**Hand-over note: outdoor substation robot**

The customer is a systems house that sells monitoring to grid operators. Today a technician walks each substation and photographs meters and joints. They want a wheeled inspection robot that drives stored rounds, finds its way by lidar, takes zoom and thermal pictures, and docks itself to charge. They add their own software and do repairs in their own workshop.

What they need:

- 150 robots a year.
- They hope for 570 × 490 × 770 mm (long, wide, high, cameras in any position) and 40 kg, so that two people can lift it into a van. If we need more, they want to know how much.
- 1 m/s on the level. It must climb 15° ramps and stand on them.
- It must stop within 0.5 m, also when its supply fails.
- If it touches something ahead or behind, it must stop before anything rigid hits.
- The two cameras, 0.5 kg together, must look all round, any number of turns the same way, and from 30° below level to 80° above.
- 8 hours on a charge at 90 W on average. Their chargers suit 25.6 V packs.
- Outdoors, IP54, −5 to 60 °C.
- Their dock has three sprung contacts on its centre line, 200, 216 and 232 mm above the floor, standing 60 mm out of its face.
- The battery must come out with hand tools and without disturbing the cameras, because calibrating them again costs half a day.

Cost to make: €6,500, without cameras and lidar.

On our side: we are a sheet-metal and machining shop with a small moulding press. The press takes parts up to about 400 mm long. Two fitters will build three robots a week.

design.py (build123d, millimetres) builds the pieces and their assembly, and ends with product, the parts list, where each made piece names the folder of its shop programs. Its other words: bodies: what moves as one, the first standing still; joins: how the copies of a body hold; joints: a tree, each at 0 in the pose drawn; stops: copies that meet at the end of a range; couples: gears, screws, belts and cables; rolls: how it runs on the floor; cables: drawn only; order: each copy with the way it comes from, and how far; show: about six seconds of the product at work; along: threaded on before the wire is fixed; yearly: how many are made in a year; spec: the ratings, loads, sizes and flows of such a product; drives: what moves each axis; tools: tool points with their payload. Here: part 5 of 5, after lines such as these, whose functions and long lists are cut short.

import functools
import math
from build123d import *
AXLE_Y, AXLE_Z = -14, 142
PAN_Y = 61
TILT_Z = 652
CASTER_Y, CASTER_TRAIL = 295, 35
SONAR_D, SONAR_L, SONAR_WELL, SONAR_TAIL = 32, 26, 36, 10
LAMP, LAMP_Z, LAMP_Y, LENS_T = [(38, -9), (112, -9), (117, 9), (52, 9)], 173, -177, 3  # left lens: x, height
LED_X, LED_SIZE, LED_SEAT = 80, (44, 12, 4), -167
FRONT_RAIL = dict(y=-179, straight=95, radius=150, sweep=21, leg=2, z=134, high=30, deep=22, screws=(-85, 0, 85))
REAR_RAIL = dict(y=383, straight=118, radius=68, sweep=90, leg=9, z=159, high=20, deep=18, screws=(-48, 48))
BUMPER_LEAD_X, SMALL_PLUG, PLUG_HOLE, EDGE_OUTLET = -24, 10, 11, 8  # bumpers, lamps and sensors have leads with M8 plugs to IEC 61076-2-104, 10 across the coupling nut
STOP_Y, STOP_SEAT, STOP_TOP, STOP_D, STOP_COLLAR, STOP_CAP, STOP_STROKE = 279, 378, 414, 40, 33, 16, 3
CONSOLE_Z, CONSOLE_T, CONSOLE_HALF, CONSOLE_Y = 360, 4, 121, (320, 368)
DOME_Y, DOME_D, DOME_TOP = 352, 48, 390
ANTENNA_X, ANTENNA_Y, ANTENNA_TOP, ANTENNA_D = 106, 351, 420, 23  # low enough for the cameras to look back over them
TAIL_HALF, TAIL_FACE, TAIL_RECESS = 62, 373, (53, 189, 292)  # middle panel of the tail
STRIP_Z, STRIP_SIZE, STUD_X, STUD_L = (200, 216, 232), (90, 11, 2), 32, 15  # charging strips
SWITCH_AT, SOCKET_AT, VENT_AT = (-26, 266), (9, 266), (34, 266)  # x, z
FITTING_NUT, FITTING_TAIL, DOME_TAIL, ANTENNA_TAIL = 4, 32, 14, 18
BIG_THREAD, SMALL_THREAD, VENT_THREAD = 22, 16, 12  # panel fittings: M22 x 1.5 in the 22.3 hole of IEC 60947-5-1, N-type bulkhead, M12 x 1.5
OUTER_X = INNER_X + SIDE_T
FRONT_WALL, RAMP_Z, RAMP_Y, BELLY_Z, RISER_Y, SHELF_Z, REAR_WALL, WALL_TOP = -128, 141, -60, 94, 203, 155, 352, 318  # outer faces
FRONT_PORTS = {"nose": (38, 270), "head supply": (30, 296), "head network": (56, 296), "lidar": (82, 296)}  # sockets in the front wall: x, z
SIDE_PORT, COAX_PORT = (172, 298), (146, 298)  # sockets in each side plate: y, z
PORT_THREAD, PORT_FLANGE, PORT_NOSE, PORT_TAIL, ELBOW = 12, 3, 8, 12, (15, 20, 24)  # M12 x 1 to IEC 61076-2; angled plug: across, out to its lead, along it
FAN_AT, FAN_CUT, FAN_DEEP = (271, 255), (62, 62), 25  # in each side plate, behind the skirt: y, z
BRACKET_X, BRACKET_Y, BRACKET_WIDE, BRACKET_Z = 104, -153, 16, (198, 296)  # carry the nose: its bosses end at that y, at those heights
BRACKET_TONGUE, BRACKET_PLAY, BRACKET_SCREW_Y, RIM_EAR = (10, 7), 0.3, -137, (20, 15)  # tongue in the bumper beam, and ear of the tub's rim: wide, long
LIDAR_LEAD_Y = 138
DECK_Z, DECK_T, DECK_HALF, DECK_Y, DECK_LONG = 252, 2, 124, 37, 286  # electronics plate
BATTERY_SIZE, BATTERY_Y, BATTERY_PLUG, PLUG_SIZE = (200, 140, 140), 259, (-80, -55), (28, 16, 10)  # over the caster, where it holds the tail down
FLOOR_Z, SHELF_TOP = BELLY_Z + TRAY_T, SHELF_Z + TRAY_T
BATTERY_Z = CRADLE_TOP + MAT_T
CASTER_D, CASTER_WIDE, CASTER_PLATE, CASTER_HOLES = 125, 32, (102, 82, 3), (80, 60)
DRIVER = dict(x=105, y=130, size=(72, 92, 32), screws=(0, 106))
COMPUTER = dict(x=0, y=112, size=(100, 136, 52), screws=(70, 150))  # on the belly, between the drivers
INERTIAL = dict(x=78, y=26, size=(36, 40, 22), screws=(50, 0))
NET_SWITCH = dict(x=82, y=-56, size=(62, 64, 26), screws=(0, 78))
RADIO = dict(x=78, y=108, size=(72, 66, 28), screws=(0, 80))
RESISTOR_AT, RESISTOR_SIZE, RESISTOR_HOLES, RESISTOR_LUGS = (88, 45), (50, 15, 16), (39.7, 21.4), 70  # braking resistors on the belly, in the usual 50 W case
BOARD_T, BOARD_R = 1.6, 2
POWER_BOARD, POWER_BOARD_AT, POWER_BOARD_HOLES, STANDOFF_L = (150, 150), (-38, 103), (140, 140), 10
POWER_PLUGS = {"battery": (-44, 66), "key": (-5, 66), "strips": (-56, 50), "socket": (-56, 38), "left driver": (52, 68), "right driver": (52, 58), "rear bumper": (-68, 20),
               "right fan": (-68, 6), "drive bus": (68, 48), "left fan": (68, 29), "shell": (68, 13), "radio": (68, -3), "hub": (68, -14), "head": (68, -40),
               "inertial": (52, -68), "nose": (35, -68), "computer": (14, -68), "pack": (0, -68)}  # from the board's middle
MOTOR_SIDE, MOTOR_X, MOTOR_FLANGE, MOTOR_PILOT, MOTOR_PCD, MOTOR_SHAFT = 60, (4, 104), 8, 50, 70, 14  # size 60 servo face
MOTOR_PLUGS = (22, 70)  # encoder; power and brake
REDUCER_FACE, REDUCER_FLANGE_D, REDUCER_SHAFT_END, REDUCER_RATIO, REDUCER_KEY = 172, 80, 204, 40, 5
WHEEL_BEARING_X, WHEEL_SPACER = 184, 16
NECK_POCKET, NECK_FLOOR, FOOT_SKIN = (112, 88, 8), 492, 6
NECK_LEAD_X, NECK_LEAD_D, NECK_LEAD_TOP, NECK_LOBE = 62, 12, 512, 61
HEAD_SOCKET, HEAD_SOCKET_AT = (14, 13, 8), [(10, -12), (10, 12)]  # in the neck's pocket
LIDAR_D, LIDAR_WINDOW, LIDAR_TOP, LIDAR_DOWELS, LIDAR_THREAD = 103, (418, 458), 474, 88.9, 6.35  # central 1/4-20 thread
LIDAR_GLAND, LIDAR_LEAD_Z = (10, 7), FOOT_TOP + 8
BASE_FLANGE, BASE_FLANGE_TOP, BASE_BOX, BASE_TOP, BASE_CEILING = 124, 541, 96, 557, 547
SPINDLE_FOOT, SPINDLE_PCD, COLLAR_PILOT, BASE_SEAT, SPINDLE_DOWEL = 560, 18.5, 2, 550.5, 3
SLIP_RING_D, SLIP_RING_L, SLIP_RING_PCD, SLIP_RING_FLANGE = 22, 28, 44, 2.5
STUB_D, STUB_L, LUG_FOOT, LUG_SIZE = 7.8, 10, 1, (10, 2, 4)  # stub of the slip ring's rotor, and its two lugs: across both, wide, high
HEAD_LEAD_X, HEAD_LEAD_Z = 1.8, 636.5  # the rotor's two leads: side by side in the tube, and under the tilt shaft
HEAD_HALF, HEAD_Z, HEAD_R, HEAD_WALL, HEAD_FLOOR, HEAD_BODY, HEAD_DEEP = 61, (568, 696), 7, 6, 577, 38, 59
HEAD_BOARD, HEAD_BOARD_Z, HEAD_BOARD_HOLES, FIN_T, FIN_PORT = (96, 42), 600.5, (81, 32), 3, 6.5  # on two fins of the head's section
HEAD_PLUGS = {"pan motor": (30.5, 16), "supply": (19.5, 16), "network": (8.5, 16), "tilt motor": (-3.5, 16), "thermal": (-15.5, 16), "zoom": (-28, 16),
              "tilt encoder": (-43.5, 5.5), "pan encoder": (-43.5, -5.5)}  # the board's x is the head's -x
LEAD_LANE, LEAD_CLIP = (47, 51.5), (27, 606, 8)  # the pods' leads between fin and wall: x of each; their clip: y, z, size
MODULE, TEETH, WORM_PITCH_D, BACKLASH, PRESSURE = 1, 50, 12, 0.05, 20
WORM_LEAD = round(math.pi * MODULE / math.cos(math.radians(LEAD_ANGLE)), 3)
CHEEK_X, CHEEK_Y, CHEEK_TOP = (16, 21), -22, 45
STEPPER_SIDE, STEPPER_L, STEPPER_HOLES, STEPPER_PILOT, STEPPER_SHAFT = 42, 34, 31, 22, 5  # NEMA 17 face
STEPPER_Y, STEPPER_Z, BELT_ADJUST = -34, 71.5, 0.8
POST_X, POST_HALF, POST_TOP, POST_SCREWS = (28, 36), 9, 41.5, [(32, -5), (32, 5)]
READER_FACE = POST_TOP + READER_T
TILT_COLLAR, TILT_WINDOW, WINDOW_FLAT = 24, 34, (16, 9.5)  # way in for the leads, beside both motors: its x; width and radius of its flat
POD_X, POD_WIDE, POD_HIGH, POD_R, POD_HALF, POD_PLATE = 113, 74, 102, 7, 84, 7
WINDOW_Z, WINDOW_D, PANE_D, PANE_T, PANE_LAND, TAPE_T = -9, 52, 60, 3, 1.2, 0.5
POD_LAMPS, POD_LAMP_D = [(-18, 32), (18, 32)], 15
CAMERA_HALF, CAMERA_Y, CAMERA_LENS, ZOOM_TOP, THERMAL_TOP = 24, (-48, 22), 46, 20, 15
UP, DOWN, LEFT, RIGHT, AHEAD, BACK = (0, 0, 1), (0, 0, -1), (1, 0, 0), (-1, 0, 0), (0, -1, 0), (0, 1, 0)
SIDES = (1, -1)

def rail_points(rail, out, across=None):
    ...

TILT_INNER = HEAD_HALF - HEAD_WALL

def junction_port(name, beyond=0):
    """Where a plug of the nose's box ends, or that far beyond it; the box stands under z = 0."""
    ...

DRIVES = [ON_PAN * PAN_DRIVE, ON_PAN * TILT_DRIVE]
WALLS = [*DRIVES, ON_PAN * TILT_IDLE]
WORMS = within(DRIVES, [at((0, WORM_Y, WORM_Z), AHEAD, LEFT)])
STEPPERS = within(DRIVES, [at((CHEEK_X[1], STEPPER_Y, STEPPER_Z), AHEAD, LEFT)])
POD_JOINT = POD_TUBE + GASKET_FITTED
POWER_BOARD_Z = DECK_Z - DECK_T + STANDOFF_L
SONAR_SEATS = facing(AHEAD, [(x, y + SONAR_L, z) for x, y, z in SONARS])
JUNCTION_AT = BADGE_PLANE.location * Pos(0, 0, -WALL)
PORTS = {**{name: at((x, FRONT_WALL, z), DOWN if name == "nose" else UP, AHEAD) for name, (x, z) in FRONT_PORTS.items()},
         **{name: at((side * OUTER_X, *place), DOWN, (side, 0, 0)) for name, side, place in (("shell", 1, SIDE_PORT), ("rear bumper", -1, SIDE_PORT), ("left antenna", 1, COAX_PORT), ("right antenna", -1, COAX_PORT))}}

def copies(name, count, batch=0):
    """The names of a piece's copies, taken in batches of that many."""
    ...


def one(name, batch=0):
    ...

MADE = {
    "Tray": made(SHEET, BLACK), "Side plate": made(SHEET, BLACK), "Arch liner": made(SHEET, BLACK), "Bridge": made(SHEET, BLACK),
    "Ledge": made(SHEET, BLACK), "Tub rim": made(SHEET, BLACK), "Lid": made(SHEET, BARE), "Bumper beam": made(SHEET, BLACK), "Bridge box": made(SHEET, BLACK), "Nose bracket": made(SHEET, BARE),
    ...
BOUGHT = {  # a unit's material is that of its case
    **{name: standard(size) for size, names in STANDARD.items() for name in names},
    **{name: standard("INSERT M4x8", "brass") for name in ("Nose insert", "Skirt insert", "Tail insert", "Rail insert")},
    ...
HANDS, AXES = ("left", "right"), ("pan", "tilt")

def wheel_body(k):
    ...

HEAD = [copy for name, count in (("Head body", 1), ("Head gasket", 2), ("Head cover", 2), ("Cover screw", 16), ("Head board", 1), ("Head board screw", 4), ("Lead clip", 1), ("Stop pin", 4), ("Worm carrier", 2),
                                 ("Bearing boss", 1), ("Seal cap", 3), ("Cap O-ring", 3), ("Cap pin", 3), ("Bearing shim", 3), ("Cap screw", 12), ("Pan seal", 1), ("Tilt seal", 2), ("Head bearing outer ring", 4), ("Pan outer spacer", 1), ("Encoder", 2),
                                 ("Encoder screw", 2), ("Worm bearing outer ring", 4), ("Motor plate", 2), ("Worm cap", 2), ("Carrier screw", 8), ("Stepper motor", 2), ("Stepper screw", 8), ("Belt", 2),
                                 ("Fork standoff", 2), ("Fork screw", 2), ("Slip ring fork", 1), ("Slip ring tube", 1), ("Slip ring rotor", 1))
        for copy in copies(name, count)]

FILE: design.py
POD_PAIR = ["Worm wheel-2", "Encoder ring-2", *copies("Head bearing inner ring", 2, 1)] + [
    copy for name, count in (("Tilt shaft", 1), ("Shaft bush", 1), ("Tilt spacer", 1), ("Wheel key", 1), ("Arm key", 2), ("Left pod arm", 1), ("Right pod arm", 1), ("Arm pin", 2), ("Arm screw", 6), ("Pinch screw", 2),
                             ("Pod O-ring", 2), ("Sled pad", 4), ("Pod tube", 2), ("Pod bush", 2), ("Pod gasket", 4), ("Camera face", 1), ("Thermal face", 1), ("Pod back", 2), ("Pod screw", 16), ("Window tape", 2), ("Glass window", 1),
                             ("Germanium window", 1), ("Pod lamp", 2), ("Camera sled", 2), ("Zoom camera", 1), ("Thermal camera", 1), ("Camera screw", 8))
    for copy in copies(name, count)]

BODIES = {
    "frame": ["Tray-1"],
    **{f"{hand} wheel": wheel_body(k) for k, hand in enumerate(HANDS)},
    **{f"{hand} rotor": [one("Drive rotor", k), one("Reducer input", k)] for k, hand in enumerate(HANDS)},
    "caster fork": ["Caster fork-1"], "caster wheel": ["Caster wheel-1"], "stop button": ["Stop button-1"],
    "head": HEAD, "pods": POD_PAIR,
    **{f"{axis} worm": [one("Worm", k), one("Worm pulley", k), one("Set screw", k + 2), *copies("Worm bearing inner ring", 2, k)] for k, axis in enumerate(AXES)},
    **{f"{axis} rotor": [one("Stepper rotor", k), one("Motor pulley", k), one("Set screw", k)] for k, axis in enumerate(AXES)},
}


def numbers(vector):
    return [round(v, 3) + 0 for v in vector]


def way_in(frame, way):
    """A direction of that place, in the robot's frame."""
    return numbers((frame * Pos(*way)).position - frame.position)


def hinge(name, on, point, axis, moves=None, **more):
    return {"name": name, "type": "hinge", "on": on, "moves": moves or name, "at": numbers(point), "axis": numbers(axis), **more}

JOINTS = [
    *[hinge(f"{hand} wheel", "frame", (side * (WHEEL_BEARING_X + 15), AXLE_Y, AXLE_Z), LEFT) for side, hand in zip(SIDES, HANDS)],
    *[hinge(f"{hand} rotor", "frame", (side * MOTOR_X[1], AXLE_Y, AXLE_Z), LEFT) for side, hand in zip(SIDES, HANDS)],
    hinge("caster swivel", "frame", (0, CASTER_Y, SHELF_Z - 13), UP, "caster fork"),
    hinge("caster wheel", "caster fork", (0, CASTER_Y + CASTER_TRAIL, CASTER_D / 2), LEFT),
    hinge("pan", "frame", (0, PAN_Y, HEAD_FLOOR + 13), UP, "head"),  # endless, through the slip ring
    hinge("tilt", "head", (0, PAN_Y, TILT_Z), LEFT, "pods", range=[-90, 90]),  # the controller's range; the stop pins meet at TILT_LIMIT
    *[hinge(f"{axis} {part}", "head", places[k].position, way_in(places[k], UP)) for k, axis in enumerate(AXES) for part, places in (("worm", WORMS), ("rotor", STEPPERS))],
    {"name": "stop button", "type": "slide", "on": "frame", "moves": "stop button", "at": [0, STOP_Y, STOP_TOP], "axis": list(UP), "range": [-STOP_STROKE, 0], "holds_by": ["Stop button-1", "Stop switch-1"]},
]

COUPLES = [
    *[{"follows": f"{hand} rotor", "drive": f"{hand} wheel", "ratio": REDUCER_RATIO, "between": [one("Reducer input", k), one("Reducer output", k)], "unit": True} for k, hand in enumerate(HANDS)],
    *[{"follows": f"{axis} worm", "drive": axis, "ratio": sign * TEETH, "between": [one("Worm", k), one("Worm wheel", k)]} for k, (axis, sign) in enumerate(zip(AXES, (1, -1)))],
    *[{"follows": f"{axis} rotor", "drive": f"{axis} worm", "between": [one("Motor pulley", k), one("Worm pulley", k)], "belt": one("Belt", k)} for k, axis in enumerate(AXES)],
]


def joined(how, first, others):
    return [[copy, first, how] for copy in others]


# Bought rings, seals, bushes, plugs and clinch fasteners are drawn at the size of their seats; the oversize or knurl that makes them tight isn't drawn
JOINS = [
    *joined("weld", "Tray-1", [*copies("Side plate", 2), "Tub rim-1", "Bumper beam-1"]), ["Bridge box-1", "Bridge-1", "weld"],
    *[join for k in range(2) for join in (*joined("weld", one("Side plate", k), [one("Arch liner", k), one("Ledge", k), "Tub rim-1"]),
                                          *joined("press", one("Side plate", k), [*copies("Housing nut", 4, k), *copies("Filter nut", 4, k), one("Runner nut", k)]), *joined("press", one("Ledge", k), copies("Plate nut", 2, k)))],
    *joined("press", "Tray-1", [*copies("Caster nut", 4), *copies("Driver nut", 8), *copies("Resistor nut", 4), *copies("Strap nut", 4), *copies("Filter nut", 4, 2)]),
    *joined("press", "Tub rim-1", [*copies("Tub standoff", 14), *copies("Bracket nut", 2)]),
    *[[one("Intake mat", k), one("Filter fan", k), "rests"] for k in range(2)], ["Outlet mat-1", "Outlet filter-1", "rests"],
    *joined("press", "Bridge-1", [*copies("Bridge nut", 4), *copies("Neck nut", 4), *copies("Hood nut", 2)]),
    *joined("press", "Electronics plate-1", [*copies("Unit nut", 6), *copies("Standoff", 4)]),
    # Grommets are pushed in until their lips spring out behind the sheet
    *joined("press", "Bridge-1", copies("Bridge grommet", 2)), ["Box grommet-1", "Bridge box-1", "press"], ["Shaft bush-1", "Tilt shaft-1", "press"],
    # Inserts are melted in; their knurl, 0.5 wider than the hole, isn't drawn
    *joined("press", "Nose panel-1", [*copies("Nose insert", 4), *copies("Rail insert", 3)]),
    *joined("press", "Tail panel-1", [*copies("Tail insert", 4), "Rail insert-4", "Rail insert-5"]),
    *joined("press", "Left skirt-1", copies("Skirt insert", 3)),
    *joined("press", "Right skirt-1", copies("Skirt insert", 3, 1)),
    *[join for k in range(3) for join in joined("press", one("Charging strip", k), copies("Strip stud", 2, k))],
    *joined("press", "Neck-1", [*copies("Lidar dowel", 2), *copies("Neck dowel", 2), *copies("Neck plug", 4)]), *joined("press", "Pan collar-1", copies("Collar dowel", 2)),
    *joined("press", "Head body-1", copies("Stop pin", 4)),
    ["Arm pin-1", "Left pod arm-1", "press"], ["Arm pin-2", "Right pod arm-1", "press"],
    *[join for k, seal in enumerate(("Pan seal-1", *copies("Tilt seal", 2))) for join in joined("press", one("Seal cap", k), [seal, one("Cap pin", k)])],
    *joined("glue", "Nose panel-1", ["Badge-1", "Junction box-1", *copies("Marker lamp", 2), *copies("Lens", 2)]),
    *joined("glue", "Head body-1", ["Bearing boss-1", "Lead clip-1"]), *joined("glue", "Neck-1", ["Head supply socket-1", "Head socket-1"]),
    *joined("glue", "Upper shell-1", ["Left deck pocket-1", "Right deck pocket-1", "Console-1", "Cowl-1"]),
    ["Tail gasket-1", "Tray-1", "glue"], ["Battery mat-1", "Battery cradle-1", "glue"], ["Lid gasket-1", "Tub rim-1", "glue"],
    *joined("glue", "Camera face-1", copies("Pod lamp", 2)),
    *joined("glue", "Window tape-1", ["Camera face-1", "Glass window-1"]), *joined("glue", "Window tape-2", ["Thermal face-1", "Germanium window-1"]),
    ["Front bumper-1", "Front rail-1", "glue"], ["Rear bumper-1", "Rear rail-1", "glue"], ["Battery pad-1", "Battery-1", "glue"],
    *[join for k in range(2) for join in ([one("Tyre", k), one("Rim", k), "glue"], [one("Wheel seal", k), one("Bearing cover", k), "press"],
                                          [one("Encoder ring", k), one("Worm wheel", k), "glue"], *joined("press", one("Wheel shaft", k), [*copies("Hub dowel", 2, k), *copies("Wheel bearing inner ring", 2, k)]),
                                          *joined("press", one("Worm", k), copies("Worm bearing inner ring", 2, k)), *joined("glue", one("Worm carrier", k), copies("Worm bearing outer ring", 2, k)),
                                          [one("Pod bush", k), one("Pod tube", k), "press"], *joined("glue", one("Camera sled", k), copies("Sled pad", 2, k)))],
]


# ---- Order of assembly

def put(names, way=None, travel=40):
    names = [names] if isinstance(names, str) else names
    return {"put": names, "from": list(way), "travel": travel} if way else {"put": names}


def group(name, steps, way, travel):
    return [{"group": name, "steps": steps}, put("@" + name, way, travel)]


def through_mouth(names, way):
    """Down into the open tub, then sideways into its wall."""
    return {"put": names, "path": [[40 * v for v in way], [0, 0, 160]]}


def bearing(name, k):
    return [one(name + " bearing outer ring", k), one(name + " bearing inner ring", k)]


def drive_steps(k):
    out, inward, hand = (SIDES[k], 0, 0), (-SIDES[k], 0, 0), HANDS[k]
    shaft = [put(one("Wheel shaft", k)), put(copies("Hub dowel", 2, k), out, 15),
             *group(f"{hand} cover", [put(one("Bearing cover", k)), put(one("Wheel seal", k), out, 15)], inward, 70),
             put(bearing("Wheel", 2 * k + 1), inward, 60), put([one("Wheel inner spacer", k), one("Wheel outer spacer", k)], inward, 40),
             put(bearing("Wheel", 2 * k), inward, 30), put(one("Wheel lock nut", k), inward, 20)]
    unit = [put(one("Bearing housing", k)), *group(f"{hand} shaft", shaft, out, 70),
            put([one(name, k) for name in ("Reducer", "Reducer input", "Reducer output")], inward, 70), put(copies("Reducer screw", 4, k), out, 80),
            put([one("Drive motor", k), one("Drive rotor", k)], inward, 40), put(copies("Motor screw", 4, k), inward, 100)]
    return [*group(f"{hand} drive", unit, out, 200), put(copies("Housing screw", 4, k), out, 100)]


def wheel_steps(k):
    out, inward = (SIDES[k], 0, 0), (-SIDES[k], 0, 0)
    wheel = [put(one("Rim", k)), put(one("Tyre", k), out, 80), put(one("Hub drum", k), inward, 80), put(copies("Rim screw", 6, k), inward, 20)]
    return [*group(f"{HANDS[k]} wheel", wheel, out, 90), put(copies("Hub screw", 6, k), out, 20)]


def worm_drive_steps(k):
    """On the bench. The worm is screwed into the wheel's throat; it then holds the tilt wheel on its lip with the keyway down, ready for the shaft."""
    up, down, out, back = (way_in(DRIVES[k], way) for way in (UP, DOWN, LEFT, RIGHT))
    wheel = group(f"{AXES[k]} wheel", [put(one("Worm wheel", k)), put(one("Encoder ring", k), up, 10)], up, 40)
    if k == 0:
        spindle = [put("Pan spindle-1"), put(bearing("Head", 1), up, 50), put("Pan inner spacer-1", up, 40)]
        stack = [put(bearing("Head", 0), down, 30), put("Pan outer spacer-1", down, 25), *group("spindle", spindle, down, 60), put("Hub shim-1", up, 30), *wheel, put("Spindle key-1", up, 25), put("Spindle lock nut-1", up, 15)]
        # The fork is screwed tight over a setting plug that stands in the spindle's bore.
        on_post = [put(copies("Fork standoff", 2), up, 10), put("Slip ring fork-1", up, 10), put(copies("Fork screw", 2), up, 10)]
    else:
        stack = [put("Tilt spacer-1", down, 30), put(bearing("Head", 2), down, 20), *wheel]
        on_post = [put(copies("Encoder screw", 2), up, 10)]
    worm = [{"group": f"{AXES[k]} worm", "steps": [put(one("Worm", k)), put(bearing("Worm", 2 * k + 1), out, 30)]},
            {**put(f"@{AXES[k]} worm", out, 60), "lead": WORM_LEAD, "at": numbers(WORMS[k].position)}, put(bearing("Worm", 2 * k), back, 15)]
    motor = [put(one("Motor plate", k)), put([one("Stepper motor", k), one("Stepper rotor", k)], back, 30), put(copies("Stepper screw", 4, k), out, 10)]
    pulleys = [put(one("Motor pulley", k)), put(one("Worm pulley", k), out, 20), {"put": [one("Belt", k)], "in_place": "wound"}]  # the belt is laid round both pulleys
    return [put(one("Worm carrier", k)), *stack, *worm, put(one("Worm cap", k), back, 10), put(copies("Carrier screw", 2, 2 * k + 1), back, 15),
            put(one("Encoder", k), up, 10), *on_post,
            *group(f"{AXES[k]} motor", motor, out, 60), put(copies("Carrier screw", 2, 2 * k), out, 15), *group(f"{AXES[k]} belt", pulleys, out, 20),
            put(one("Set screw", k), up, 10), put(one("Set screw", k + 2), up, 8)]


def cap_steps(k, seal):
    out = way_in(WALLS[k], DOWN)
    cap = [put(one("Seal cap", k)), put(seal, out, 10), put(one("Cap pin", k), out, 20)]
    return [put([one("Bearing shim", k), one("Cap O-ring", k)], out, 30), *group(f"cap {k + 1}", cap, out, 30), put(copies("Cap screw", 4, k), out, 20)]


def pod_steps(k, arm, face, pane, sensor):
    out, inward, hand = (SIDES[k], 0, 0), (-SIDES[k], 0, 0), HANDS[k]
    front = [put(face), put(one("Window tape", k), BACK, 10), put(pane, BACK, 10), *([put(copies("Pod lamp", 2), BACK, 15)] if k == 0 else [])]
    sled = [put(one("Camera sled", k)), put(sensor, UP, 10), put(copies("Camera screw", 4, k), DOWN, 10), put(copies("Sled pad", 2, k), DOWN, 10)]
    pod = [put(one("Pod tube", k)), put(one("Pod bush", k), out, 10), *group(f"{hand} arm", [put(arm), put(one("Arm pin", k), inward, 15)], inward, 10), put(copies("Arm screw", 3, k), inward, 20),
           *group(f"{hand} sled", sled, AHEAD, 160), put(one("Pod gasket", k), AHEAD, 10), *group(f"{hand} face", front, AHEAD, 15), put(copies("Pod screw", 4, k), AHEAD, 15),
           put(one("Pod gasket", k + 2), BACK, 10), put(one("Pod back", k), BACK, 10), put(copies("Pod screw", 4, k + 2), BACK, 15)]
    return [put(one("Pod O-ring", k), out, 10), *group(f"{hand} pod", pod, out, 20), put(one("Pinch screw", k), BACK, 90)]


HEAD_STEPS = [
    put("Head body-1"), put(copies("Stop pin", 2), LEFT, 10), put(copies("Stop pin", 2, 1), RIGHT, 10), {"put": ["Bearing boss-1"], "path": [[-6, 0, 0], [0, 80, 0]]},
    {"group": "pan drive", "steps": worm_drive_steps(0)}, {"put": ["@pan drive"], "path": [[0, 0, HEAD_FLOOR - SPINDLE_FOOT + 0.5], [0, -100, 0]]}, *cap_steps(0, "Pan seal-1"),
    *group("collar", [put("Pan collar-1"), put(copies("Collar dowel", 2), DOWN, 15)], DOWN, 20), put("Pan base-1", DOWN, 20), put(copies("Spindle screw", 4), DOWN, 25),
    # The rotor's leads go through tube, spindle and fork with bare crimped contacts, and get their plugs' housings in the head.
    *group("slip ring", [put(["Slip ring-1", "Slip ring rotor-1"]), put("Slip ring tube-1", UP, 15)], DOWN, 100), put(copies("Slip ring screw", 2), DOWN, 20),
    *group("tilt drive", worm_drive_steps(1), BACK, 100), *cap_steps(1, "Tilt seal-1"),
    *group("tilt shaft", [put("Tilt shaft-1"), put("Wheel key-1", DOWN, 10), put("Shaft bush-1", AHEAD, 10)], LEFT, 150), put(bearing("Head", 3), LEFT, 40), *cap_steps(2, "Tilt seal-2"), put(copies("Arm key", 2), DOWN, 6),
    put("Lead clip-1", BACK, 20), put("Head board-1", BACK, 20), put(copies("Head board screw", 4), BACK, 15),
    *pod_steps(0, "Left pod arm-1", "Camera face-1", "Glass window-1", "Zoom camera-1"), *pod_steps(1, "Right pod arm-1", "Thermal face-1", "Germanium window-1", "Thermal camera-1"),
]

NOSE_STEPS = [  # on the bench, where the plugs of lamps and bumper are pushed through their holes and into the junction box
    put("Nose panel-1"), put(copies("Nose insert", 4), BACK, 15), put("Junction box-1", BACK, 30), put(copies("Rail insert", 3), AHEAD, 15),
    put(copies("Ultrasonic sensor", 3), AHEAD, 50), put(copies("Sensor nut", 3), BACK, 20), put("Badge-1", AHEAD, 15), put(copies("Marker lamp", 2), AHEAD, 20), put(copies("Lens", 2), AHEAD, 15),
    put("Front rail-1", AHEAD, 30), put(copies("Rail screw", 3), AHEAD, 15), put("Front bumper-1", AHEAD, 30), put(copies("Nose bracket", 2), BACK, 40), put(copies("Nose screw", 4), BACK, 15),
]


def port_steps(way, sockets, nuts):
    return [put(sockets, way, 20), through_mouth([one("Port nut", k) for k in nuts], [-v for v in way])]


def plug_in(names, way):
    """Down between the tub and its skin, then onto the socket."""
    return {"put": names, "path": [[PORT_NOSE * v for v in way], [0, 0, 60]]}


SHELL_OFF = [[0, 0, 60], [0, 5, 0], [0, 0, 40], [0, 330, 0]]  # up, and back off the neck

ORDER = [
    put("Tray-1"), put(copies("Caster nut", 4), UP, 10), put([*copies("Driver nut", 8), *copies("Resistor nut", 4), *copies("Strap nut", 4)], DOWN, 10), put(copies("Filter nut", 4, 2), BACK, 10),
    put("Bumper beam-1", AHEAD, 30),
    *[step for k, (side, hand) in enumerate(zip(SIDES, HANDS)) for step in (
        *group(f"{hand} side", [put(one("Side plate", k)), put([*copies("Housing nut", 4, k), *copies("Filter nut", 4, k)], (-side, 0, 0), 10), put(one("Runner nut", k), (side, 0, 0), 10)], (side, 0, 0), 40), put(one("Arch liner", k), (side, 0, 0)),
        *group(f"{hand} ledge", [put(one("Ledge", k)), put(copies("Plate nut", 2, k), DOWN, 10)], UP, 130))],
    *group("rim", [put("Tub rim-1"), put([*copies("Tub standoff", 14), *copies("Bracket nut", 2)], DOWN, 10)], UP, 60),
    put("Lid gasket-1", UP, 50), put("Tail gasket-1", BACK, 10),
    *port_steps(AHEAD, ["Panel socket-1", "Supply socket-1", *copies("Network socket", 2)], range(4)),
    *port_steps(LEFT, ["Panel socket-2", "Antenna socket-1"], (4, 6)), *port_steps(RIGHT, ["Panel socket-3", "Antenna socket-2"], (5, 7)),
    *[step for k, (name, way) in enumerate((("Filter fan-1", LEFT), ("Filter fan-2", RIGHT), ("Outlet filter-1", AHEAD))) for step in (put(name, way, 40), put(copies("Filter screw", 4, k), way, 25))],
    *drive_steps(0), *drive_steps(1),
    put(["Caster plate-1", "Caster fork-1", "Caster wheel-1"], DOWN, 70), put(copies("Caster screw", 4), DOWN, 20),
    *[step for k, side in enumerate(SIDES) for step in (put(one("Nose runner", k), (-side, 0, 0), 40), put(one("Runner screw", k), (-side, 0, 0), 30))],
    *[step for k, (side, hand) in enumerate(zip(SIDES, HANDS)) for step in (
        *group(f"{hand} skirt", [put(f"{hand.title()} skirt-1"), put(copies("Skirt insert", 3, k), (-side, 0, 0), 12)], (side, 0, 0), 110),
        through_mouth(copies("Sealing washer", 3, k), (-side, 0, 0)), through_mouth(copies("Skirt screw", 3, k), (-side, 0, 0)))],
    *group("tail", [put("Tail panel-1"), put(copies("Tail insert", 4), AHEAD, 15), put(["Rail insert-4", "Rail insert-5"], BACK, 15),
                    *[step for k in range(3) for step in group(f"strip {k + 1}", [put(one("Charging strip", k)), put(copies("Strip stud", 2, k), BACK, 15)], BACK, 25)], put(copies("Strip nut", 6), AHEAD, 25), put(copies("Strip nut", 6, 1), AHEAD, 25),
                    put(["Main switch-1", "Charging socket-1", "Vent-1"], BACK, 50), put(["Switch nut-1", "Socket nut-1", "Vent nut-1"], AHEAD, 40)], BACK, 50),
    through_mouth(copies("Tail screw", 4), AHEAD),
    put("Rear rail-1", BACK, 100), put(["Rail screw-4", "Rail screw-5"], BACK, 15), put("Rear bumper-1", BACK, 100),
    *[{"put": [one(name, k)], "path": [[0, 0, 25], [-35 * side, 0, 0], [0, 0, 220]]} for name in ("Braking resistor", "Servo driver") for k, side in enumerate(SIDES)],
    put("Computer-1", UP, 240), put([*copies("Driver screw", 8), *copies("Resistor screw", 4)], UP, 15),
    *group("electronics", [put("Electronics plate-1"), put([*copies("Unit nut", 6), *copies("Standoff", 4)], DOWN, 15),
                           put(["Inertial sensor-1", "Ethernet hub-1", "Radio-1", "Power board-1"], UP, 20), put([*copies("Unit screw", 6), *copies("Power board screw", 4)], UP, 15)], UP, 130),
    put(copies("Plate screw", 4), UP, 15),
    *group("bridge", [put("Bridge-1"), put(copies("Bridge nut", 2), RIGHT, 10), put(copies("Bridge nut", 2, 1), LEFT, 10), put([*copies("Neck nut", 4), *copies("Hood nut", 2)], DOWN, 10),
                      put("Bridge box-1", DOWN, 40), put(copies("Bridge grommet", 2), UP, 10), put("Box grommet-1", DOWN, 10)], UP, 80),
    put(copies("Bridge screw", 2), LEFT, 15), put(copies("Bridge screw", 2, 1), RIGHT, 15),
    *group("neck", [put("Neck-1"), put([*copies("Lidar dowel", 2), *copies("Neck dowel", 2)], DOWN, 30),
                    {"put": ["Lidar base-1", "Lidar window-1", "Lidar cap-1"], "path": [[0, 0, 5], [0, -130, 0]]}, put("Lidar screw-1", DOWN, 40)], UP, 40),
    put(copies("Neck screw", 4), UP, 40), put(copies("Neck plug", 4), UP, 10), put(["Head supply socket-1", "Head socket-1"], UP, 50),
    # The head is held over the neck while the slip ring's plugs are mated, and is then lowered.
    {"group": "head", "steps": HEAD_STEPS}, {"put": ["Head supply plug-1", "Head plug-1"], "path": [[-10, 0, 0], [0, 0, 50]]}, put("@head", UP, 30), put(copies("Base screw", 4), UP, 15),
    *[step for k, way in enumerate((BACK, AHEAD)) for step in (put(one("Head gasket", k), way), put(one("Head cover", k), way), put(copies("Cover screw", 8, k), way, 30))],
    # Battery, lid, nose, filter mats, hood, shell and wheels go on last, and come off for service with the robot on its wheels and neck and head in place.
    *group("cradle", [put("Battery cradle-1"), put("Battery mat-1", UP, 30)], UP, 170), *group("battery", [put("Battery-1"), put("Battery pad-1", UP, 10)], UP, 170),
    put("Battery strap-1", UP, 170), put(copies("Strap screw", 4), UP, 20),
    {"put": ["Lid-1"], "path": [[0, 0, 8], [0, 520, 0]]}, put(copies("Lid screw", 14), UP, 20),
    put(["Panel plug-1", "Supply plug-1", *copies("Network plug", 2)], AHEAD, 15), plug_in(["Panel plug-2", "Antenna plug-1"], LEFT), plug_in(["Panel plug-3", "Antenna plug-2"], RIGHT),
    {"group": "nose", "steps": NOSE_STEPS}, {"put": ["@nose"], "path": [[0, 0, BRACKET_TONGUE[1] + 1], [0, -60, 0]]}, put(copies("Bracket screw", 2), UP, 15),
    put([*copies("Intake mat", 2), "Outlet mat-1"], UP, 110),
    {"put": ["Hood-1"], "path": [[0, 0, 5], [0, -200, 0]]}, put(copies("Hood screw", 2), UP, 40),
    {"group": "shell", "steps": [put("Upper shell-1"), put(["Left deck pocket-1", "Right deck pocket-1", "Console-1"], DOWN, 40), put("Cowl-1", UP, 30), put(["Stop switch-1", "Stop button-1"], UP, 60),
                                 put(["Status lamp-1", *copies("Antenna", 2)], UP, 40), put([*copies("Console nut", 2), *copies("Antenna nut", 2)], DOWN, 50)]},
    {"put": ["@shell"], "path": SHELL_OFF}, put(copies("Shell screw", 8), UP, 15),
    *wheel_steps(0), *wheel_steps(1),
]


# ---- Cables
# Battery rail: 25.6 V 30 Ah pack, a short lead to the 30 A fuse on the power board, then the key switch. With the key off, nothing but the pack is live.
#     The pack tells the controller by CAN its charge, its temperature and whether it takes current.
# Charge rail: 29 V 5 A. Strips and socket each have a diode, so that neither makes the other live, and a pilot that locks the drives. They join the pack ahead of the key, by a 7.5 A fuse.
# Drive rail: 25.6 V, 15 A rated and 30 A peak, behind two relays in series. Each contact of the stop button breaks one coil; faults drop both through the controller.
#     The rail is charged through 10 ohm and a third relay, which the second contact drops too, so either channel alone isolates it. The controller reads it before and between the relays.
#     Each servo driver has a 15 A fuse and a 2 x 2.5 mm2 cable, CAN, and a safe torque off from the second coil. It feeds its motor and brake by one cable and its encoder by another.
#     Its chopper switches a 10 ohm resistor on the belly in at 31 V: 2 x 96 W take the 150 W peak of a stop and the 41 W of a descent when the pack refuses charge.
#     Pan and tilt hang on this rail too, by a 2 A fuse, so the stop cuts all four drives.
# Stop of category 1: the button drops the drivers' quick-stop inputs at once, and they bring the robot to rest in 0.6 s at most, with 19 N m on both wheels together.
#     Capacitors hold the relays for 0.7 s or more; then torque and rail go off, and the brakes close on wheels that stand.
#     The brakes give 2 x 0.28 x 40 = 22.4 N m and the gears' drag 2 more; with a scatter of a fifth that is 19.9 to 28.9. Only a loss of supply closes them in motion.
#     The inertial sensor limits the speed to 1.1 m/s up to 5 degrees, 0.5 up to 10 and 0.2 up to 15. The brakes alone then stop it within 0.36 m, and the runners catch its nose if it dips 17 degrees.
# Safety edges: comparators on the power board drop the quick-stop input for that direction when an edge is pressed or its lead is cut.
#     Near an obstacle, and whenever it reverses, the robot creeps at 0.1 m/s, on a slope at 0.05: 3 mm to switch, 1 in 10 ms and 3 to brake, of 13 of give in front and 9 behind.
# 12 V rail: converter on the power board, 3 A: computer, radio, ultrasonic sensors (RS-485), marker and status lamps. A second one, 2 A: the fans, and the Ethernet hub, which feeds the lidar.
#     Two fans behind the skirts blow 30 m3/h past battery, drivers and motors, and out behind the nose: 50 W warm the tub by 6 K. The controller reads their speeds.
#     With shell and hood lifted, all three mats are drawn out upward by hand.
# 5 V rail: 1 A: inertial sensor (CAN) and the board's logic.
# Head rail: 25.6 V on a 2 A fuse, with the steppers' rail, RS-485 and Ethernet through the slip ring. The head board drives both steppers (1.3 A a phase),
#     reads both encoders, and makes 12 V 1 A for the cameras and the pod lamps.
#     Its plugs fit no other socket: B-coded at the tub, where both returns share a pin, and of 6 ways in the neck. The power board biases the idle RS-485 bus.
# Every lead that leaves the tub parts at a keyed socket in its wall, and the head's part again in the neck. Inside, leads end in the plugs of boards and units, which aren't drawn

def cable(d, corners, body="frame", colour="black rubber"):
    """A cable along straight runs, with a bend of at least three diameters at each corner. A corner may name another body as its fourth item."""
    points, bodies = [Vector(*p[:3]) for p in corners], [p[3] if len(p) > 3 else body for p in corners]
    ways = [(b - a).normalized() for a, b in zip(points, points[1:])]
    through = [[bodies[0], numbers(points[0]), numbers(ways[0])]]
    for k, (a, b) in enumerate(zip(ways, ways[1:]), 1):
        back = max(3.4 * d * math.tan(math.radians(a.get_angle(b) / 2)), d)
        through += [[bodies[k], numbers(points[k] - a * back), numbers(a)], [bodies[k], numbers(points[k] + b * back), numbers(b)]]
    return {"d": d, "finish": colour, "through": [*through, [bodies[-1], numbers(points[-1]), numbers(ways[-1])]]}


def from_board(plug, z, aside=0):
    """Out of a plug of the power board and up to z."""
    x, y = (a + b for a, b in zip(POWER_BOARD_AT, POWER_PLUGS[plug]))
    return [(x + aside, y, POWER_BOARD_Z + BOARD_T), (x + aside, y, z)]


def onto(unit, x, y, z, floor=DECK_Z, side=1):
    """From z down onto a unit's lid, that far from its middle."""
    return [(side * (unit["x"] + x), unit["y"] + y, height) for height in (z, floor + unit["size"][2])]


def placed(frame, *points):
    return [tuple((frame * Pos(*p)).position) for p in points]


def from_port(name, run):
    """From a socket's tail, that far into the tub."""
    return placed(PORTS[name], (0, 0, -PORT_TAIL), (0, 0, -PORT_TAIL - run))


def from_plug(name, run):
    """From the plug on that socket, that far along its lead."""
    return placed(PORTS[name], (ELBOW[2], 0, ELBOW[1]), (ELBOW[2] + run, 0, ELBOW[1]))


def to_junction(name, run):
    return placed(JUNCTION_AT, junction_port(name, run), junction_port(name))


def from_sonar(k):
    return placed(SONAR_SEATS[k], (0, 0, -SONAR_TAIL), (0, 0, -SONAR_TAIL - 10.5))


def from_edge(rail):
    return [*rail_points(rail, -EDGE_OUTLET, [BUMPER_LEAD_X]), *rail_points(rail, -EDGE_OUTLET - 10, [BUMPER_LEAD_X])]


def round_battery(start, z, lane):
    """From a terminal in the tail, behind the pack and forward along its right side."""
    return [(start, TAIL_LANE, z), (lane, TAIL_LANE, z)]


def to_resistor(side, end):
    """From a driver's chopper terminals to one lug of its braking resistor."""
    lug = side * (RESISTOR_AT[0] + end * (RESISTOR_LUGS / 2 - 1.5)), RESISTOR_AT[1]
    return [*onto(DRIVER, 29 * end, -42, 142, FLOOR_Z, side)[::-1], (*lug, 142), (*lug, FLOOR_Z + RESISTOR_SIZE[2] / 2 + 1.5)]


def from_head_board(plug, y):
    x, z = HEAD_PLUGS[plug]
    return [(-x, depth, HEAD_BOARD_Z + z) for depth in (HEAD_BODY + BOARD_T, y)]


def in_head(d, corners, body="head"):
    return cable(d, [(p[0], PAN_Y + p[1], *p[2:]) for p in corners], body)


def up_the_neck(port, k):
    """Over the lid, through bridge and leg, to a socket in the neck's pocket."""
    (x, y), lane, z = HEAD_SOCKET_AT[k], PAN_Y + math.copysign(2.1, HEAD_SOCKET_AT[k][1]), NECK_FLOOR + HEAD_SOCKET[2] / 2
    start = from_plug(port, 14)
    return [*start, (start[0][0], -100, start[1][2]), (start[0][0], 20, OVER_LID), (NECK_LEAD_X, lane, OVER_LID), (NECK_LEAD_X, lane, z + 7), (x + 24, PAN_Y + y, z), (x + HEAD_SOCKET[0] / 2, PAN_Y + y, z)]


def to_slip_ring(x, y):
    """From its plug round a loop in the neck's pocket, so that the head can be lifted and unplugged."""
    side, z = math.copysign(1, y), NECK_FLOOR + HEAD_SOCKET[2] / 2
    return [(x - HEAD_SOCKET[0] / 2 - 5, y, z), (-42, y, z), (-42, side * 34, z + 6), (-4, side * 34, z + 9), (-4, side * 6, z + 9), (-4, side * 6, BASE_CEILING - SLIP_RING_L)]


def to_pod(plug, side, lane, over):
    """Through the clip, round a slack loop behind the fin, which gives 35 mm to the tilt, and into the shaft's bush."""
    x, low, front = TILT_WINDOW + 1.8 * side, HEAD_FLOOR + 6, -27 - 2 * side
    return [*from_head_board(plug, 53.5), (lane, 53.5, over), (lane, LEAD_CLIP[0], over), (lane, LEAD_CLIP[0], low), (lane, front, low), (lane, front, over - 10),
            (x, -21, TILT_Z, "pods"), (x, 0, TILT_Z, "pods"), (side * (POD_X - CAMERA_HALF), 0, TILT_Z, "pods")]


RED = "#b02020 plastic"
OVER_LID, TAIL_LANE, POCKET_X = 329, 343.5, OUTER_X + ELBOW[1]
STUD_END = TAIL_FACE + STRIP_SIZE[2] - STUD_L
FAN_LEAD = (OUTER_X - FAN_DEEP + 10, FAN_AT[0] - FAN_CUT[0] / 2 + 0.5, FAN_AT[1] + 19)
PACK_PLUG = (BATTERY_Y + BATTERY_PLUG[1] - PLUG_SIZE[1] / 2, BATTERY_Z + BATTERY_SIZE[2] + PLUG_SIZE[2] / 2)

CABLES = [
    # pack, key and charging; the terminals in the tail take angled lugs
    *[cable(4.5, [*(rise := from_board("battery", PACK_PLUG[1], 3.6 * side)), (rise[0][0], *PACK_PLUG)], colour=colour) for side, colour in zip(SIDES, (RED, "black rubber"))],
    *[cable(4.5, [*round_battery(SWITCH_AT[0] - BIG_THREAD / 2, z := SWITCH_AT[1] + 3 * side, -114), (-114, 260, z), (-114, 215, z + 26), (-114, 183, z + 26), (-66, 183, z + 26),
                  *from_board("key", z + 26, 3.6 * side)[::-1]], colour=RED) for side in SIDES],
    cable(5, [(SOCKET_AT[0], TAIL_LANE, SOCKET_AT[1] - SMALL_THREAD / 2), *round_battery(SOCKET_AT[0], 240, -120), (-120, 228, 240), (-126, 212, 240), (-126, 188, 240), (-126, 188, 280), (-126, 148, 280), *from_board("socket", 280)[::-1]]),
    *[cable(3, [(-STUD_X, STUD_END, z), *round_battery(-STUD_X, z, lane := -110 - 4 * k), (lane, 186, z), (lane, 186, 280), *from_board("strips", 280, 4 - 4 * k)[::-1]]) for k, z in enumerate(STRIP_Z)],
    cable(3, [*from_board("pack", 302), (-91.5, 160, 302), (-91.5, 182, PACK_PLUG[1]), (-91.5, *PACK_PLUG)]),
    cable(3, [*from_board("left fan", 285), (FAN_LEAD[0], 152, 285), (FAN_LEAD[0], 200, FAN_LEAD[2]), FAN_LEAD]),
    cable(3, [*(rise := from_board("right fan", FAN_LEAD[2])), (-FAN_LEAD[0], *rise[1][1:]), (-FAN_LEAD[0], *FAN_LEAD[1:])]),
    # down through the plate's notch to the drivers, and on to motors and braking resistors
    cable(7, [*from_board("left driver", 290), (88, 174, 290), (88, 174, 200), *onto(DRIVER, 5, 34, 165, FLOOR_Z)]),
    cable(7, [*from_board("right driver", 290), (66, 164, 290), (66, 164, 200), *onto(DRIVER, 5, 34, 200, FLOOR_Z, -1)]),
    cable(5, [*from_board("drive bus", 281), (50, 183, 281), (50, 183, 195), *onto(DRIVER, -28, 20, 160, FLOOR_Z)]),
    cable(5, [*onto(DRIVER, -28, -10, 165, FLOOR_Z)[::-1], *onto(DRIVER, -28, -10, 165, FLOOR_Z, -1)]),
    *[cable(2.5, to_resistor(side, end)) for side in SIDES for end in SIDES],
    *[cable(d, [*onto(DRIVER, x, -36, 215, FLOOR_Z, side)[::-1], *[(side * plug, AXLE_Y, z) for z in (215, AXLE_Z + MOTOR_SIDE / 2 + 12)]])
      for side in SIDES for d, x, plug in zip((4, 6), (-20, 0), MOTOR_PLUGS)],
    # down through the plate's slot to the computer
    cable(4, [*from_board("computer", 284), (-8, -4, 284), (-8, -4, 200), *onto(COMPUTER, -8, -56, 200, FLOOR_Z)]),
    cable(4, [*onto(NET_SWITCH, -10, 0, 305)[::-1], (6, -8, 305), (6, -8, 200), *onto(COMPUTER, 6, -56, 200, FLOOR_Z)]),
    # on the electronics plate, and to the sockets in the tub's walls
    cable(3, [*from_board("inertial", 284.5), *onto(INERTIAL, -8, 0, 284.5)]),
    cable(3, [*from_board("hub", 290), *onto(NET_SWITCH, -16, 24, 290)]),
    cable(3, [*from_board("radio", 292), *onto(RADIO, -22, -8, 292)]),
    cable(4, [*onto(NET_SWITCH, 24, 24, 296)[::-1], *onto(RADIO, 24, -23, 296)]),
    *[cable(d, [*(run := from_port(port, 36)), (*run[1][:2], DECK_Z + NET_SWITCH["size"][2])]) for d, port in ((4, "head network"), (5, "lidar"))],  # both cameras' links, on two ports
    cable(4, [from_port("head supply", 0)[0], *from_board("head", FRONT_PORTS["head supply"][1])[::-1]]),
    cable(5, [*from_port("nose", 50), (42, 0, 272), *from_board("nose", 282)[::-1]]),
    cable(5, [*from_port("shell", 38), *from_board("shell", 298)[::-1]]),
    cable(2.5, [*from_port("rear bumper", 14), (-116, 140, 290), *from_board("rear bumper", 290)[::-1]]),
    cable(3, [*from_port("left antenna", 20), *onto(RADIO, 12, 20, 298)]),
    cable(3, [*from_port("right antenna", 8), (-112, COAX_PORT[0], 308), *onto(RADIO, -12, 20, 308)]),
    # in the nose; its trunk hangs in a bight, so that the panel can be drawn off and unplugged
    cable(5, [*from_plug("nose", 81), *to_junction("tub", 26)]),
    *[cable(3, [*(run := from_sonar(k)), (*run[1][:2], 222), (math.copysign(BRACKET_X - 16, run[1][0]), -143, 222), *to_junction(name, 22)]) for k, name in ((0, "right sensor"), (2, "left sensor"))],
    cable(3, [*from_sonar(1), (14, -136, 238), (64, -136, 238), *to_junction("middle sensor", 22)]),
    *[cable(2.5, [(side * LED_X, LED_SEAT, LAMP_Z), (side * LED_X, -152, LAMP_Z), (side * LED_X, -152, 195), *to_junction(f"{hand} lamp", 20)]) for side, hand in zip(SIDES, HANDS)],
    cable(2.5, [*(run := from_edge(FRONT_RAIL)), (*run[1][:2], 155), *to_junction("bumper", 14)]),
    # beside the tub; the shell's leads hang in bights, so that it can be lifted and unplugged. The lamp's pair goes on from the button's terminal block.
    cable(5, [*from_plug("shell", 74), (POCKET_X, 208, 200), (POCKET_X, 208, 338), (60, STOP_Y, 338), (BIG_THREAD / 2, STOP_Y, 338)]),
    cable(3, [(0, STOP_Y + BIG_THREAD / 2, 335), (0, DOME_Y, 335), (0, DOME_Y, CONSOLE_Z - DOME_TAIL)]),
    *[cable(3, [*from_plug(f"{hand} antenna", 89), (side * POCKET_X, 240, 185), (side * POCKET_X, 240, 331), (side * 158, ANTENNA_Y, 331),
                (side * ANTENNA_X, ANTENNA_Y, 331), (side * ANTENNA_X, ANTENNA_Y, CONSOLE_Z - ANTENNA_TAIL)]) for side, hand in zip(SIDES, HANDS)],
    cable(2.5, [*from_plug("rear bumper", 50), (-158, 200, 200), (-158, 330, REAR_RAIL["z"]), (-158, 365, REAR_RAIL["z"]), *from_edge(REAR_RAIL)[::-1]]),
    # to lidar and head
    cable(5, [*(run := from_plug("lidar", 17)), (run[0][0], 90, run[1][2]), (0, LIDAR_LEAD_Y, run[1][2]), (0, LIDAR_LEAD_Y, LIDAR_LEAD_Z), (0, PAN_Y + LIDAR_D / 2 + LIDAR_GLAND[1], LIDAR_LEAD_Z)]),
    *[cable(4, up_the_neck(port, k)) for k, port in enumerate(("head supply", "head network"))],
    *[in_head(3, to_slip_ring(*place), "frame") for place in HEAD_SOCKET_AT],
    # in the head; all its plugs face the rear cover
    *[in_head(3.5, [*(run := from_head_board(plug, 52)), (run[0][0] + 19, 52, HEAD_LEAD_Z), *[(HEAD_LEAD_X * side, 0, z) for z in (HEAD_LEAD_Z, BASE_CEILING + STUB_L)]])
      for plug, side in (("supply", -1), ("network", 1))],

    in_head(2.5, [*from_head_board("pan motor", 48.5), (-47, 48.5, 624), (-47, 26, 624), (-47, 10, 619), (-47, -40, 619), (-40, -40, HEAD_FLOOR + STEPPER_Z), (CHEEK_X[1] - STEPPER_L, -40, HEAD_FLOOR + STEPPER_Z)]),
    in_head(2.5, [*from_head_board("tilt motor", 48.5), (16, 48.5, 628), (16, 48.5, TILT_Z + CHEEK_X[1] - STEPPER_L)]),
    in_head(2, [*from_head_board("pan encoder", 46.5), (35, 46.5, 604), (35, 46.5, 624), (35, 30, 624), (31, 18, HEAD_FLOOR + READER_FACE - 0.8), (31, POST_HALF, HEAD_FLOOR + READER_FACE - 0.8)]),
    in_head(2, [*from_head_board("tilt encoder", 46.5), (41, 46.5, 685), (41, 8, 685), (10, 4, 685), (0, 0, TILT_Z + 24), (READER_FACE - TILT_INNER, 0, TILT_Z + 24)]),
    *[in_head(3, to_pod(*lead)) for lead in (("thermal", -1, LEAD_LANE[0], 631), ("zoom", 1, LEAD_LANE[1], 626))],
    *[in_head(2, [(POD_X + x, CAMERA_Y[0] + 8, TILT_Z + ZOOM_TOP), (POD_X + x, CAMERA_Y[0] + 8, TILT_Z + z), (POD_X + x, 2 - POD_JOINT, TILT_Z + z)], "pods") for x, z in POD_LAMPS],
]

product = {
    "name": "Wheeled substation inspection robot",
    "yearly": 150,
    "pieces": {**{name: {"folder": name.lower().replace(" ", "_"), **piece} for name, piece in MADE.items()}, **BOUGHT},
    "bodies": BODIES,
    "joins": JOINS,
    "joints": JOINTS,
    "couples": COUPLES,
    "stops": [{"joint": "stop button", "at": end, "between": ["Stop button-1", "Stop switch-1"]} for end in (-STOP_STROKE, 0)],
    "drives": [
        *[{"joint": f"{hand} wheel", "by": [one("Drive motor", k), one("Drive rotor", k)], "rated": 17, "peak": 35, "speed": 450, "brake": True} for k, hand in enumerate(HANDS)],
        *[{"joint": axis, "by": [one("Stepper motor", k), one("Stepper rotor", k)], "rated": 3, "peak": 5, "speed": speed} for k, (axis, speed) in enumerate(zip(AXES, (60, 40)))],
    ],
    "tools": [{"on": "Camera face-1", "at": [POD_X, PAN_Y - POD_HALF, TILT_Z + WINDOW_Z], "payload_kg": 0}],  # it carries nothing but its cameras, which count with the pods
    "rolls": {"along": list(AHEAD), "wheels": [["left wheel", "Tyre-1"], ["right wheel", "Tyre-2"], ["caster wheel", "Caster wheel-1"]]},
    "cables": CABLES,
    "order": ORDER,
    "show": [{"move": {"roll": 500}, "seconds": 1.5}, {"move": {"pan": 70, "tilt": -45}, "seconds": 1.2}, {"light": True, "seconds": 0.5},
             {"move": {"pan": -110, "tilt": 50}, "seconds": 2}, {"move": {"pan": 0, "tilt": 0, "roll": 800}, "seconds": 1.5}],
    "spec": {"size": [570, 490, 770], "grams": 40000, "ip": 54, "use": "outdoor", "celsius": [-5, 60], "volts": 25.6, "watts": 90, "run_hours": 8},
}
